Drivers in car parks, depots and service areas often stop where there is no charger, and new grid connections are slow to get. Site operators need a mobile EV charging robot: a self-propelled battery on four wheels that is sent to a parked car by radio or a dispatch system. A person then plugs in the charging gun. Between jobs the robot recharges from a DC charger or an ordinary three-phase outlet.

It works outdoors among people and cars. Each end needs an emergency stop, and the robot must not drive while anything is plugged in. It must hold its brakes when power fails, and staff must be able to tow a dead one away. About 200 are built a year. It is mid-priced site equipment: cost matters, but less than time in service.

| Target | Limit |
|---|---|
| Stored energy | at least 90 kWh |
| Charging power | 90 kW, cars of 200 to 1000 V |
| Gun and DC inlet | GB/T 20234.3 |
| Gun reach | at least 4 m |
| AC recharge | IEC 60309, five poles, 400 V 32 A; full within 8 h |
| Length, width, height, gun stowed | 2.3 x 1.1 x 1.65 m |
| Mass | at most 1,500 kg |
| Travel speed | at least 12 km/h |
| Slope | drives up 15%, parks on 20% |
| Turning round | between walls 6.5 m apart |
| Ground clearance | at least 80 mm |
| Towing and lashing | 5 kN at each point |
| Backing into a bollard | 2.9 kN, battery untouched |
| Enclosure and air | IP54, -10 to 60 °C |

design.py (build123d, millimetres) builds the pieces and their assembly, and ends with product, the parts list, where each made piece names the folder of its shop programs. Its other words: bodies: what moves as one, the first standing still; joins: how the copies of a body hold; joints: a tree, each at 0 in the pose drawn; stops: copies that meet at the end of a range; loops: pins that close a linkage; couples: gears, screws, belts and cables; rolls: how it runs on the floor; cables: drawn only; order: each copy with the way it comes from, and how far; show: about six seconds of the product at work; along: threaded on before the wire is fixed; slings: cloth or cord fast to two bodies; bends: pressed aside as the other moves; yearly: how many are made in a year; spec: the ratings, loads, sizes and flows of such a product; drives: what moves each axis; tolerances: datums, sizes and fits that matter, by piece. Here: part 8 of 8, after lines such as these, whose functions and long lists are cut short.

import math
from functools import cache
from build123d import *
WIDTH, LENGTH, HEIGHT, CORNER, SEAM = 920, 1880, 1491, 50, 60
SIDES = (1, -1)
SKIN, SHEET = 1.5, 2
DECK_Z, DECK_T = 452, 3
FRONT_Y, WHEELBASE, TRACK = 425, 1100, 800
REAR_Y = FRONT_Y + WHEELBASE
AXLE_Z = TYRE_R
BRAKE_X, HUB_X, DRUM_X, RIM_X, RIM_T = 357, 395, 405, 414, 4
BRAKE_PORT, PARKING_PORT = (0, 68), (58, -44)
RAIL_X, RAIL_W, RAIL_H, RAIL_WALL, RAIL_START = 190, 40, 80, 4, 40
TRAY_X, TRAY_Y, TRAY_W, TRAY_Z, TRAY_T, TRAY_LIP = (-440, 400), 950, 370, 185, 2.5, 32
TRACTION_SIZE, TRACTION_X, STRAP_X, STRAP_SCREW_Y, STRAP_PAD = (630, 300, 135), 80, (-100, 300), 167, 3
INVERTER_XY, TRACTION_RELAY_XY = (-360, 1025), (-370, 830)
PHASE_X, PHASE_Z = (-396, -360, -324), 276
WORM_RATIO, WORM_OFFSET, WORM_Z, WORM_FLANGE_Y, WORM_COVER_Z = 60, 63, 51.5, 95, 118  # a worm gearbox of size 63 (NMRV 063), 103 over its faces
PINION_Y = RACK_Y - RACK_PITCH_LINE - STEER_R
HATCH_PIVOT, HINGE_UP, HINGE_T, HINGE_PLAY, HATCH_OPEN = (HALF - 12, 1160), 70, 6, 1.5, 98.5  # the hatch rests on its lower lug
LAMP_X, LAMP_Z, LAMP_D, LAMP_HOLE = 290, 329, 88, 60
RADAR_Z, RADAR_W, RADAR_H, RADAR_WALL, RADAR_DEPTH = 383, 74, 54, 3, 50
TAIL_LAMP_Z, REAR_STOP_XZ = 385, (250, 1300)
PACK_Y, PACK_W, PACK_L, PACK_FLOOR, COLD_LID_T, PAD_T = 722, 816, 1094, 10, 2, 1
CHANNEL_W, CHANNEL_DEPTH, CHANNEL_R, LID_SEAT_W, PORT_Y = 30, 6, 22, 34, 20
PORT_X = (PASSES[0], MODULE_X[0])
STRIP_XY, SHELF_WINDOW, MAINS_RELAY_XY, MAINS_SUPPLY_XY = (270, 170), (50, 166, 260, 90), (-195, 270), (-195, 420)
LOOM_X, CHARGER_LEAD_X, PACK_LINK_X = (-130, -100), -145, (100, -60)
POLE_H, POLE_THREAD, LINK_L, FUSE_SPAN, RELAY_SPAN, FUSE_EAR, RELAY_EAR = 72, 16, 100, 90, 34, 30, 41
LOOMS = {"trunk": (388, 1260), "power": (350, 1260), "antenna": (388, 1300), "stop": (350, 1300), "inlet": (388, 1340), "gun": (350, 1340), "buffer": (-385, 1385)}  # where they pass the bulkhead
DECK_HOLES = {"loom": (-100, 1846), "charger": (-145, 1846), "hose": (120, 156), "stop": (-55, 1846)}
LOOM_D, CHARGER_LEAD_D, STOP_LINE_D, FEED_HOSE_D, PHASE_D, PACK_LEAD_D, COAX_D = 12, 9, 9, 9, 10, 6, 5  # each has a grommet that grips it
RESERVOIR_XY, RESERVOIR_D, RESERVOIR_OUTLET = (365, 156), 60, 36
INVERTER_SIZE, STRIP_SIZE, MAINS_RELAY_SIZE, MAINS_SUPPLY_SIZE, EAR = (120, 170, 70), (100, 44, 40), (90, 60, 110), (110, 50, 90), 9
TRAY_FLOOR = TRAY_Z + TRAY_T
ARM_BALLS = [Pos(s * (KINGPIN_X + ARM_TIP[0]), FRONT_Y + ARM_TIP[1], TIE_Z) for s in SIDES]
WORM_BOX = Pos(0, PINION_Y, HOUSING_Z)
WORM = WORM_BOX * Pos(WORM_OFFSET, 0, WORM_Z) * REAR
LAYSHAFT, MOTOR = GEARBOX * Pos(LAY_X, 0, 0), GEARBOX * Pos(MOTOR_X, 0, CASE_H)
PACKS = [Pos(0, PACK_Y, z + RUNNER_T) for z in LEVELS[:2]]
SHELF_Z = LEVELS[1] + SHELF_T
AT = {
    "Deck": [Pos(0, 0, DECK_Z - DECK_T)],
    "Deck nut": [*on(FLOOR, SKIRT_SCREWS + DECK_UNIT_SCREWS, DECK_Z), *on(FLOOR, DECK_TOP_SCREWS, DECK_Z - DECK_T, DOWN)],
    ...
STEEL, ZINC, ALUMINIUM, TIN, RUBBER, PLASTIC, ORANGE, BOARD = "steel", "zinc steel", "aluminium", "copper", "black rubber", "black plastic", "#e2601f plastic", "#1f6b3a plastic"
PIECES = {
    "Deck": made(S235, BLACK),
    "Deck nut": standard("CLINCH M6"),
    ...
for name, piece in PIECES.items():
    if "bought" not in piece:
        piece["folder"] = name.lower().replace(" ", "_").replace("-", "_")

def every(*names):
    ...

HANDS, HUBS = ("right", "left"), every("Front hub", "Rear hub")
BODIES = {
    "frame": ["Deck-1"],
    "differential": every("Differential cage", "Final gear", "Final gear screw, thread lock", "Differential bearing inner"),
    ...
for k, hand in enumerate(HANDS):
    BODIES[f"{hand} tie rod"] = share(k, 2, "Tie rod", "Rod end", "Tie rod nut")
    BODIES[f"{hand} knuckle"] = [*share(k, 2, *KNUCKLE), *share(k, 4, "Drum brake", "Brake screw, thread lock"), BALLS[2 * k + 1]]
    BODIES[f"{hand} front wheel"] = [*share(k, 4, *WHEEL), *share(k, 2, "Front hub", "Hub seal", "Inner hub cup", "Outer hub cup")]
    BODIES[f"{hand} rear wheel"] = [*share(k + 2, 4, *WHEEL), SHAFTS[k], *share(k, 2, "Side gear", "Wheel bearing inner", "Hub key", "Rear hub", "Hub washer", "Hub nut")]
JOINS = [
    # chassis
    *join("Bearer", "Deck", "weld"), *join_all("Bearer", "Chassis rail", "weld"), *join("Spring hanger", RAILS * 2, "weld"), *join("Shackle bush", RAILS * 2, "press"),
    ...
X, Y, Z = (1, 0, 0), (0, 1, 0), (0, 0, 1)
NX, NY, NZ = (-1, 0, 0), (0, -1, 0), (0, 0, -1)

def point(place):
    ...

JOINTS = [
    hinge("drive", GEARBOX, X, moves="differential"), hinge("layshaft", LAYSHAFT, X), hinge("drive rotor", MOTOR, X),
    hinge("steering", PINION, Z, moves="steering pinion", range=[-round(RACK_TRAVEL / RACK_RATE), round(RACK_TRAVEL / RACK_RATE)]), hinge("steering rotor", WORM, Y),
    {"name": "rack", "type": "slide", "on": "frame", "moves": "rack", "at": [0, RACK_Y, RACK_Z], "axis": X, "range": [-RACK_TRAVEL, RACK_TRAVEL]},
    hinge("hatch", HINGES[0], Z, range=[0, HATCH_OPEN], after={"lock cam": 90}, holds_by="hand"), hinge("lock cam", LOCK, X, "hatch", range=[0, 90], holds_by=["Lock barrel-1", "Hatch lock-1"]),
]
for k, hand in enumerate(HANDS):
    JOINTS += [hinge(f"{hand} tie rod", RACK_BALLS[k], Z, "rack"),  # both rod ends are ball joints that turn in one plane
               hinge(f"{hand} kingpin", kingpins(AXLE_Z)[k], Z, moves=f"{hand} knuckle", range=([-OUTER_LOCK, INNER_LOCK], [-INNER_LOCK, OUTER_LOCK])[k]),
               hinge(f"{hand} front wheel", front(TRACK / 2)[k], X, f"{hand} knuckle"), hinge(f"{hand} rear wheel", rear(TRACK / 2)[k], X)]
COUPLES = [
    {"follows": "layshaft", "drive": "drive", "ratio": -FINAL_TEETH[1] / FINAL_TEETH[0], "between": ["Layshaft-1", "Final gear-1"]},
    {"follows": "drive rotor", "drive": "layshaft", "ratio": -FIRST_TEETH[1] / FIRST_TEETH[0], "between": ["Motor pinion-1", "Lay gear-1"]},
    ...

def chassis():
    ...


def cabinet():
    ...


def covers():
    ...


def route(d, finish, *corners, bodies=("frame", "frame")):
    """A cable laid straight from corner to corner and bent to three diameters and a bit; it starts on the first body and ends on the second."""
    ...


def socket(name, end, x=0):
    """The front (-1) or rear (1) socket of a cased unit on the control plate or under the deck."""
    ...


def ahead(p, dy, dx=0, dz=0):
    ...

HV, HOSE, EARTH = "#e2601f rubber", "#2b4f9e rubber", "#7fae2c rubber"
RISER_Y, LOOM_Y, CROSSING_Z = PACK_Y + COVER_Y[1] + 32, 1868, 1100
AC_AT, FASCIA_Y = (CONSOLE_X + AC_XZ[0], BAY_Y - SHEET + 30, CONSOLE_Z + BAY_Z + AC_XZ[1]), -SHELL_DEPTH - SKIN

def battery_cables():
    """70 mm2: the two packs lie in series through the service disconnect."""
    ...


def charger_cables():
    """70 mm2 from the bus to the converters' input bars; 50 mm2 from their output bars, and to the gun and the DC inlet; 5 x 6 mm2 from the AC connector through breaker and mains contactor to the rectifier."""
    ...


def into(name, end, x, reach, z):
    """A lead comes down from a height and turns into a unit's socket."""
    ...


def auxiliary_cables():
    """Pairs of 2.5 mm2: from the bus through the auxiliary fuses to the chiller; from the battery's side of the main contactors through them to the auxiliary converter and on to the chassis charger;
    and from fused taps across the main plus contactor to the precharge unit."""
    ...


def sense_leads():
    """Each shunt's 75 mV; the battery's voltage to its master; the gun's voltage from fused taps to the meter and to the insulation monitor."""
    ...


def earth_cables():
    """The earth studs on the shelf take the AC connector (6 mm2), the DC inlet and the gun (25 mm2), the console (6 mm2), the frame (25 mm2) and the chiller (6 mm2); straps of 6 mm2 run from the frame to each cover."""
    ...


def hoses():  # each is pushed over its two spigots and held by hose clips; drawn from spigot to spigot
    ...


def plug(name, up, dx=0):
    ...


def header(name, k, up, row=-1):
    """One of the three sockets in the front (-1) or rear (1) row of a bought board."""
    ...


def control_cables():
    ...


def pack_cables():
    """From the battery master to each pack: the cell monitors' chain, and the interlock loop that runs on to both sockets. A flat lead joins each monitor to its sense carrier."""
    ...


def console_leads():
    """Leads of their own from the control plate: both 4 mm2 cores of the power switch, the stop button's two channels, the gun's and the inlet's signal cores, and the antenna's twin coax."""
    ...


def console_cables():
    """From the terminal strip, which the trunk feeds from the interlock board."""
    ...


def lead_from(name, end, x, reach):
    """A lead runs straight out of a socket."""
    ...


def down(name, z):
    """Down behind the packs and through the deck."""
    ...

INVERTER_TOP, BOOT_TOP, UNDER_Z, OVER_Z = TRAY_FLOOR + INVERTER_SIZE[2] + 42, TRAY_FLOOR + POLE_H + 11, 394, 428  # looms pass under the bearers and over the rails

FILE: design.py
def traction_cables():
    """Battery, contactor, inverter and motor; and all that hangs on the chassis fuse box."""
    floor, fuses, (u, v), (x, y), end = TRAY_FLOOR + POLE_H + 8, "Chassis fuse box", INVERTER_XY, TRACTION_RELAY_XY, TRACTION_X - TRACTION_SIZE[0] / 2 - 10
    box, lead = tuple((MOTOR * Pos(94, 0, 65)).position), DECK_HOLES["charger"][0]
    live, switched = ((x, y + s * RELAY_SPAN / 2, BOOT_TOP) for s in (-1, 1))
    return [route(11, HV, (end, TRAY_Y - 110, TRAY_FLOOR + 84), (end - 18, TRAY_Y - 110, TRAY_FLOOR + 84), (x + 60, y - RELAY_SPAN / 2, floor), (x + 42, y - RELAY_SPAN / 2, floor)),
            route(11, HV, (x, y + RELAY_SPAN / 2 + 42, floor), (x, v - 60, floor)), route(11, HV, (end, TRAY_Y + 100, TRAY_FLOOR + 100), (u + 48, TRAY_Y + 100, TRAY_FLOOR + 100)),
            *(route(PHASE_D, HV, (phase, v + 60, PHASE_Z), (phase, 1196 - 13 * k, PHASE_Z), (box[0] + 20 * k - 20, 1196 - 13 * k, PHASE_Z), ahead(box, 0, 20 * k - 20)) for k, phase in enumerate(PHASE_X)),
            route(5, RUBBER, (u, v + 40, INVERTER_TOP), (u, v + 40, 350), (u + 60, 1215, 350), (-240, 1215, 305), (box[0], 1210, 305), ahead(box, 6, 0, 23)),
            route(7, HV, live, ahead(live, 0, 0, 30), *lead_from(fuses, -1, -17, 36)[::-1]),
            route(7, HV, switched, ahead(switched, 0, 0, 40), *lead_from(fuses, -1, -2, 32)[::-1]),
            route(7, HV, (end + 5, TRAY_Y + 100, TRAY_FLOOR + 110), (end + 5, TRAY_Y + 100, TRAY_FLOOR + 135), (-300, 1020, 360), *lead_from(fuses, 1, -8, 46)[::-1]),
            route(CHARGER_LEAD_D, HV, *lead_from("Chassis charger", 1, 0, 50), (lead, LOOM_Y, 1150), *down("charger", 375), (lead, 1150, 375), (-152, 1030, OVER_Z), (-152, 972, OVER_Z), *lead_from(fuses, 1, 6, 49)[::-1]),
            route(6, HV, *lead_from(fuses, 1, 19, 26), (-92, 949, OVER_Z), (-92, 905, OVER_Z)),
            route(5, HV, socket(fuses, 1, -19), socket("Drive precharge unit", -1, -4)),
            route(8, HV, *lead_from(fuses, -1, 14, 55), (-85, 770, OVER_Z), (-70, 725, 380), (-60, 660, 380), *lead_from("Steering driver", 1, -16, 30)[::-1])]


def chassis_cables():
    """24 V and CAN, from the interlock board through the vehicle controller to each unit."""
    (u, v), loom_x, controller, sounder = INVERTER_XY, DECK_HOLES["loom"][0], "Vehicle controller", "Reversing sounder"
    servo, encoder = point(WORM * Pos(0, 40, WORM_FLANGE_Y + 71)), point(WORM_BOX * Pos(0, 0, WORM_COVER_Z + 16))
    cables = [route(LOOM_D, RUBBER, *plug("chassis", 110), (loom_x, LOOM_Y, 1273), *down("loom", UNDER_Z), (LOOM_X[1], 1300, UNDER_Z), (LOOM_X[0], 1220, UNDER_Z), (LOOM_X[0], 480, UNDER_Z),
                    *lead_from(controller, 1, -16, 60)[::-1]),
              route(5, RUBBER, socket(controller, 1, 4), socket("Steering driver", -1, 4)),
              route(8, RUBBER, *lead_from("Steering driver", -1, 18, 30), (WORM_OFFSET, 457, 385), ahead(servo, 0, 0, 60), servo),
              route(4, RUBBER, *lead_from("Steering driver", -1, -16, 20), (-8, PINION_Y - 32, 402), ahead(encoder, 0, 0, 20), encoder),
              route(5, RUBBER, *lead_from("Steering driver", 1, 16, 25), (16, 660, 396), (-40, 730, 396), (-80, 760, 396), (-80, 795, 396)),
              route(6, RUBBER, (-80, 905, 410), (-80, 940, 410), *lead_from("Parking brake actuator", -1, 0, 40)[::-1]),
              route(5, RUBBER, *lead_from("Parking brake actuator", 1, -16, 22), (-140, 1195, 442), (-268, 1195, 442), (-268, 1090, 442), (u + 30, v, 390), (u + 30, v, INVERTER_TOP)),
              route(5, RUBBER, *lead_from(controller, -1, 0, 35), (0, 120, RADAR_Z), (0, SHEET + RADAR_DEPTH + 8, RADAR_Z)),
              route(6, RUBBER, *lead_from(controller, 1, 18, 30), (160, 380, 436), (160, 590, 436), (152, 640, 385), (152, 700, 350), (152, 1250, 350), (120, 1500, 380), *lead_from(sounder, -1, 0, 40)[::-1]),
              route(5, RUBBER, *lead_from(sounder, 1, -4, 22), (0, 1775, RADAR_Z), (0, LENGTH - SHEET - RADAR_DEPTH - 8, RADAR_Z))]
    for s in SIDES:
        cables += [route(5, RUBBER, *lead_from(controller, -1, 16 * s, 62), (s * 240, 135, OVER_Z), (s * LAMP_X, 135, 380), (s * LAMP_X, 90, LAMP_Z), (s * LAMP_X, 42, LAMP_Z)),
                   route(5, RUBBER, *lead_from(sounder, 1, 16 * s, 42 + 4 * s), (s * 240, 1755 + 4 * s, OVER_Z), (s * LAMP_X, 1755, TAIL_LAMP_Z), (s * LAMP_X, LENGTH - 42, TAIL_LAMP_Z))]
    return cables


def stop_cables():
    """The stop line has a sheath of its own, with a screen round each channel and no permanent supply in it."""
    (u, v), (x, y), line, box, relay = INVERTER_XY, TRACTION_RELAY_XY, DECK_HOLES["stop"][0], "Stop junction box", "Safety relay"
    rear_stop, ac, (lane, level) = (REAR_STOP_XZ[0], LENGTH - 58, REAR_STOP_XZ[1]), ahead(AC_AT, 0, 20), LOOMS["stop"]
    return [route(STOP_LINE_D, RUBBER, *lead_from(relay, 1, -18, 30), (100, 1436, 1240), (100, 1500, 1300), (60, 1790, 1300), (line, LOOM_Y, 1240), *down("stop", UNDER_Z), (line, 1222, UNDER_Z),
                  (-110, 1219, 426), *lead_from(box, 1, 0, 36)[::-1]),
            route(5, RUBBER, *lead_from(box, -1, -18, 20), ahead(socket("Drive precharge unit", 1), 16), socket("Drive precharge unit", 1)),
            route(5, RUBBER, *lead_from("Drive precharge unit", -1, -18, 20), (-430, 940, 380), (-430, 880, 300), (-430, y + 20, TRAY_FLOOR + 35), (x - 30, y + 10, TRAY_FLOOR + 35)),
            route(4, RUBBER, (u - 20, v - 93, TRAY_FLOOR + 35), (u - 20, v - 110, TRAY_FLOOR + 35), (x, y + 60, TRAY_FLOOR + 35), (x, y + 32, TRAY_FLOOR + 35)),
            route(4, RUBBER, *lead_from(box, -1, -6, 18), (u + 9, v + 20, 380), (u + 9, v + 20, INVERTER_TOP)),
            route(4, RUBBER, *lead_from(box, -1, 18, 18), (-230, 1099, 420), (-160, 1060, 440), (-100, 1040, 430), *lead_from("Parking brake actuator", -1, -16, 18)[::-1]),
            route(4, RUBBER, *lead_from(box, -1, 6, 50), (-270, 1040, 442), (-270, 760, 442), (-230, 740, 442), (-100, 740, 415), (-40, 690, 372), *lead_from("Steering driver", 1, 0, 44)[::-1]),
            route(6, RUBBER, *into(relay, 1, 2, 22, REAR_STOP_XZ[1])[::-1], ahead(rear_stop, -60), rear_stop),
            route(4, RUBBER, *lead_from(relay, -1, -16, 18), (100, 1326, 1201), (80, 1480, 1201), *(ahead(p, 0, -8) for p in header("Charge controller", 1, 38)[::-1])),
            route(4, RUBBER, *into(relay, -1, 2, 32, level - 7)[::-1], (260, 1335, level - 7), (lane, 1335, level - 7), (lane, 300, level - 7), (lane + 12, 110, level - 7), (255, 50, 1200), (255, 50, 900), ahead(ac, 70), ac)]


def mains_supply_cables():
    """From ahead of the mains contactor (6 mm2), and on to the buffer battery (2.5 mm2)."""
    (u, v), (x, y), (lane, level), buffer = MAINS_RELAY_XY, MAINS_SUPPLY_XY, LOOMS["buffer"], socket("Buffer battery", 1)
    line, supply = (u - MAINS_RELAY_SIZE[1] / 2 - 8, v + 17, SHELF_Z + MAINS_RELAY_SIZE[2] / 2), (x - MAINS_SUPPLY_SIZE[1] / 2 - 8, y, SHELF_Z + MAINS_SUPPLY_SIZE[2] / 2)
    return [route(9, RUBBER, line, ahead(line, 0, -32), ahead(supply, -12, -37), ahead(supply, -12)),
            route(6, RUBBER, ahead(supply, 12), ahead(supply, 12, -90), (supply[0] - 90, y + 12, 1280), (lane, 560, level), (lane, 1798, level), (buffer[0], 1798, level), ahead(buffer, 21), buffer)]


def brake_lines():
    """A hose from the reservoir to the master cylinder and from that to each wheel, a parking cable to each rear wheel, and the hand release's Bowden cable."""
    port, back, over, (u, v), outlet = AXLE_Z + BRAKE_PORT[1], BRAKE_X - 8, 428, DECK_HOLES["hose"], DECK_Z + RESERVOIR_OUTLET
    lines = [route(FEED_HOSE_D, RUBBER, (RESERVOIR_XY[0] - RESERVOIR_D / 2 - 12, v, outlet), (u, v, outlet), (u, v, 390), (105, 260, 390), (105, 725, 390), (50, 765, 432), (50, 800, 432)),
             route(7, RUBBER, *lead_from("Brake release", 1, 0, 72), (90, 1095, OVER_Z))]
    for s, hand in zip(SIDES, HANDS):
        x, z = 142 + 8 * s, 404 - 7 * s
        to_wheel = lambda y, way: [(s * 240, y + way * 135, over), (s * 270, y + way * 55, 330), (s * 290, y, port), (s * back, y, port)]
        lines += [route(7, RUBBER, (100, 812, z), (x, 812, z), (x, 740, 362), (s * 130, 660, 362), (s * 130, 628, 362), (s * 152, 590, over), *to_wheel(FRONT_Y, 1), bodies=("frame", f"{hand} knuckle")),
                  route(7, RUBBER, (100, 828, z), (x, 828, z), (x, 900, 395), (x, 1300, 395), (s * 140, 1360, over), *to_wheel(REAR_Y, -1)),
                  route(6, RUBBER, (s * 90, 1120, over), (s * 250, 1120, over), (s * 250, 1200, 380), (s * 250, 1400, 200), (s * 275, REAR_Y - PARKING_PORT[0], AXLE_Z + PARKING_PORT[1]),
                        (s * back, REAR_Y - PARKING_PORT[0], AXLE_Z + PARKING_PORT[1]))]
    return lines

# Supply rails
#   435 V (496 V when full), 220 A: two packs of 68 cells, each with a 350 A fuse in the middle of its string, in series through the service disconnect, the main fuse, shunt and two contactors to the bus; 70 mm2.
#     The precharge unit bridges the plus contactor between two fused taps of 6 A; on a shorted bus its PTC resistors choke the current. The bus feeds the three DC converters (70 mm2) and, through fuses of 16 A,
#     the chiller (3 A cooling, 7 A heating). It is filled by the DC inlet (its own fuse, shunt and two contactors) or by the rectifier (46 A) behind the AC connector, its 32 A breaker and the mains contactor.
#     Ahead of the main contactors, fuses of 16 A feed the auxiliary converter (1 A) and the chassis charger (3.6 A), which run only on their remote-on line, and fuses of 1 A the battery master's voltage and insulation tap.
#     Under 0 C the battery master allows no charging until the coolant heater has warmed the cells: 35 minutes from -10 C. The traction and buffer batteries warm themselves on their chargers' current.
#   200 to 1000 V, 200 A: DC converters, two output contactors, 250 A fuse and the meter's shunt to the gun; 50 mm2. It floats; its insulation monitor and the meter hang on fused taps of 6 A (1 mm2). The converters derate when their air is hot.
#   51.2 V, 250 A peak: traction battery, traction contactor and inverter (35 mm2, the battery's fuse of 250 A) to the drive motor (3 x 25 mm2, 230 A peak). The chassis fuse box has a bar on each side of the contactor (10 mm2).
#     Battery's bar: 35 A to the chassis charger's lead (4 mm2, 28 A), 10 A to the brake actuator (3 A) and on to the parking brake's motor (2 A), 5 A to the drive precharge unit (2.5 A), which fills the switched bar.
#     Switched bar: 40 A to the steering driver (4 mm2, 30 A peak).
#   24 V, 15 A: auxiliary converter (set to 27.4 V, which keeps the buffer full) and buffer battery, through the power switch (4 mm2) to the interlock board; switched off, nothing draws on the buffer.
#     The mains supply, ahead of the mains contactor, revives a flat buffer (4 A). The board switches seven contactor coils, the precharge relay and the four fans (4 A), and feeds the bought boards with
#     the remote-on line, the safety relay, the gun supply, the terminal strip (trunk) and the vehicle controller (chassis loom).
#   12 V, 10 A: gun supply, through the charge controller's relay to the gun's A+ and A-.
#   Earth: all protective conductors meet on the shelf. Deck, skirts, packs and control plate are bonded to the frame by their screws, on lands that are masked in coating.
# Inputs and outputs
#   Terminal strip: key switch, card reader, screen, fans, chiller and converter CAN, the mains contactor's coil, the disconnect's interlock. Modem: antenna; it passes remote commands on by CAN.
#   Battery master: the cell monitors' chain and the sockets' interlock loop in each pack, main shunt, voltage tap. Charge controller: gun and inlet signals, energy meter (gun and inlet shunts), insulation monitor.
#   Vehicle controller: front radar and lamps; sounder, rear radar and tail lamps; and one CAN line through the steering driver, brake actuator and parking brake actuator to the inverter.
#     It limits the speed by the steering angle to 0.25 g across (7.6 km/h at full lock) and to 3 km/h in reverse, and stops on a tilt over 15 degrees. It won't drive with the hand release wound in.
#   Inverter: motor encoder and thermistor; it closes the minus of the traction contactor's coil once its link is precharged. Steering driver: servo encoder and the absolute angle encoder.
# Stop circuit
#   The two contacts of both stop buttons, in series, work the two channels of the safety relay. Its first output feeds the interlock board's coils, and so cuts the gun, the inlet and the mains;
#     an open disconnect or pack plug drops them too, through the board's relay. The other two run down the stop line to the junction box:
#   Channel 1 is the only supply of the traction contactor's coil and of the drive precharge relay, so both drives lose their 51 V. The contactor's mirror contact lies in the safety relay's feedback loop.
#   Channel 2 holds the safe-torque-off inputs of inverter and steering driver, and the parking brake's magnet, which lets its spring go. The brake actuator keeps its supply, and brakes when the drives drop out.
#   The AC connector's switch and the charge controller's inhibit contact (gun in a car, or a plug in the DC inlet) lie in series with both channels, so a robot that is plugged in can't drive.
CABLES = [*battery_cables(), *charger_cables(), *auxiliary_cables(), *sense_leads(), *earth_cables(), *hoses(), *control_cables(), *pack_cables(), *console_leads(), *console_cables(),
          *traction_cables(), *chassis_cables(), *stop_cables(), *mains_supply_cables(), *brake_lines()]


product = {
    "name": "Mobile EV charging robot",
    "yearly": 200,
    "pieces": PIECES,
    "bodies": BODIES,
    "joins": JOINS,
    "joints": JOINTS,
    "couples": COUPLES,
    "loops": [{"between": [f"{hand} tie rod", f"{hand} knuckle"], "at": point(ball), "axis": Z} for hand, ball in zip(HANDS, ARM_BALLS)],
    "slings": [[boot, "frame", "rack"] for boot in every("Rack boot")],
    "bends": [[boot, copy] for k, boot in enumerate(every("Rack boot")) for copy in (f"Rod end-{2 * k + 1}", f"Tie rod nut-{2 * k + 1}", f"Tie rod-{k + 1}")],  # a boot folds as they come in
    "stops": [{"joint": "hatch", "at": HATCH_OPEN, "between": ["Hinge arm-1", "Right skirt-1"]}],
    "rolls": {"along": NY, "wheels": [[f"{hand} {end} wheel", f"Tyre-{2 * n + k + 1}"] for n, end in enumerate(("front", "rear")) for k, hand in enumerate(HANDS)], "driven_by": "right rear wheel"},
    # at the joint: the motor's torque by 14.95 and 0.95 for the gears, or by 60 and 0.55 for the worm, where the driver limits the peak; "brake" is the spring-applied parking brake
    "drives": [{"joint": "drive", "by": ["Drive motor stator-1", "Drive motor rotor-1"], "rated": 170, "peak": 568, "speed": 1225, "brake": True},
               {"joint": "steering", "by": ["Steering motor stator-1", "Steering motor rotor-1"], "rated": 42, "peak": 100, "speed": 150}],
    "tolerances": {"together": [["Right gear case", "Left gear case"]]},
    "cables": CABLES,
    "order": [*chassis(), *cabinet(), *covers()],
    "show": [{"light": True, "seconds": 0.5}, {"move": {"drive": 360}, "seconds": 1.5}, {"move": {"steering": 180}, "seconds": 1}, {"move": {"steering": -180}, "seconds": 1.5},
             {"move": {"steering": 0}, "seconds": 0.7}, {"move": {"drive": 0}, "seconds": 1.5}],
    "spec": {"size": [2035, 920, 1491], "grams": 1256000, "ip": 54, "use": "vehicle, outdoor", "celsius": [-10, 60], "volts": 435, "watts": 90000,
             "loads": [{"on": "Tow eye-1", "newtons": 5000, "way": NY, "at": point(AT["Tow eye"][0])}, {"on": "Bumper beam-1", "newtons": 2900, "way": NY, "at": point(AT["Bumper beam"][0] * Pos(0, RAIL_W / 2, 0))}],
             "flows": [{"of": "water", "bar": 2, "bore": 4, **{end: point(pack * Pos(x, PORT_Y - 30, PACK_FLOOR + 20)) for end, x in zip(("in", "out"), PORT_X)}} for pack in PACKS]},  # water with 40% glycol
}
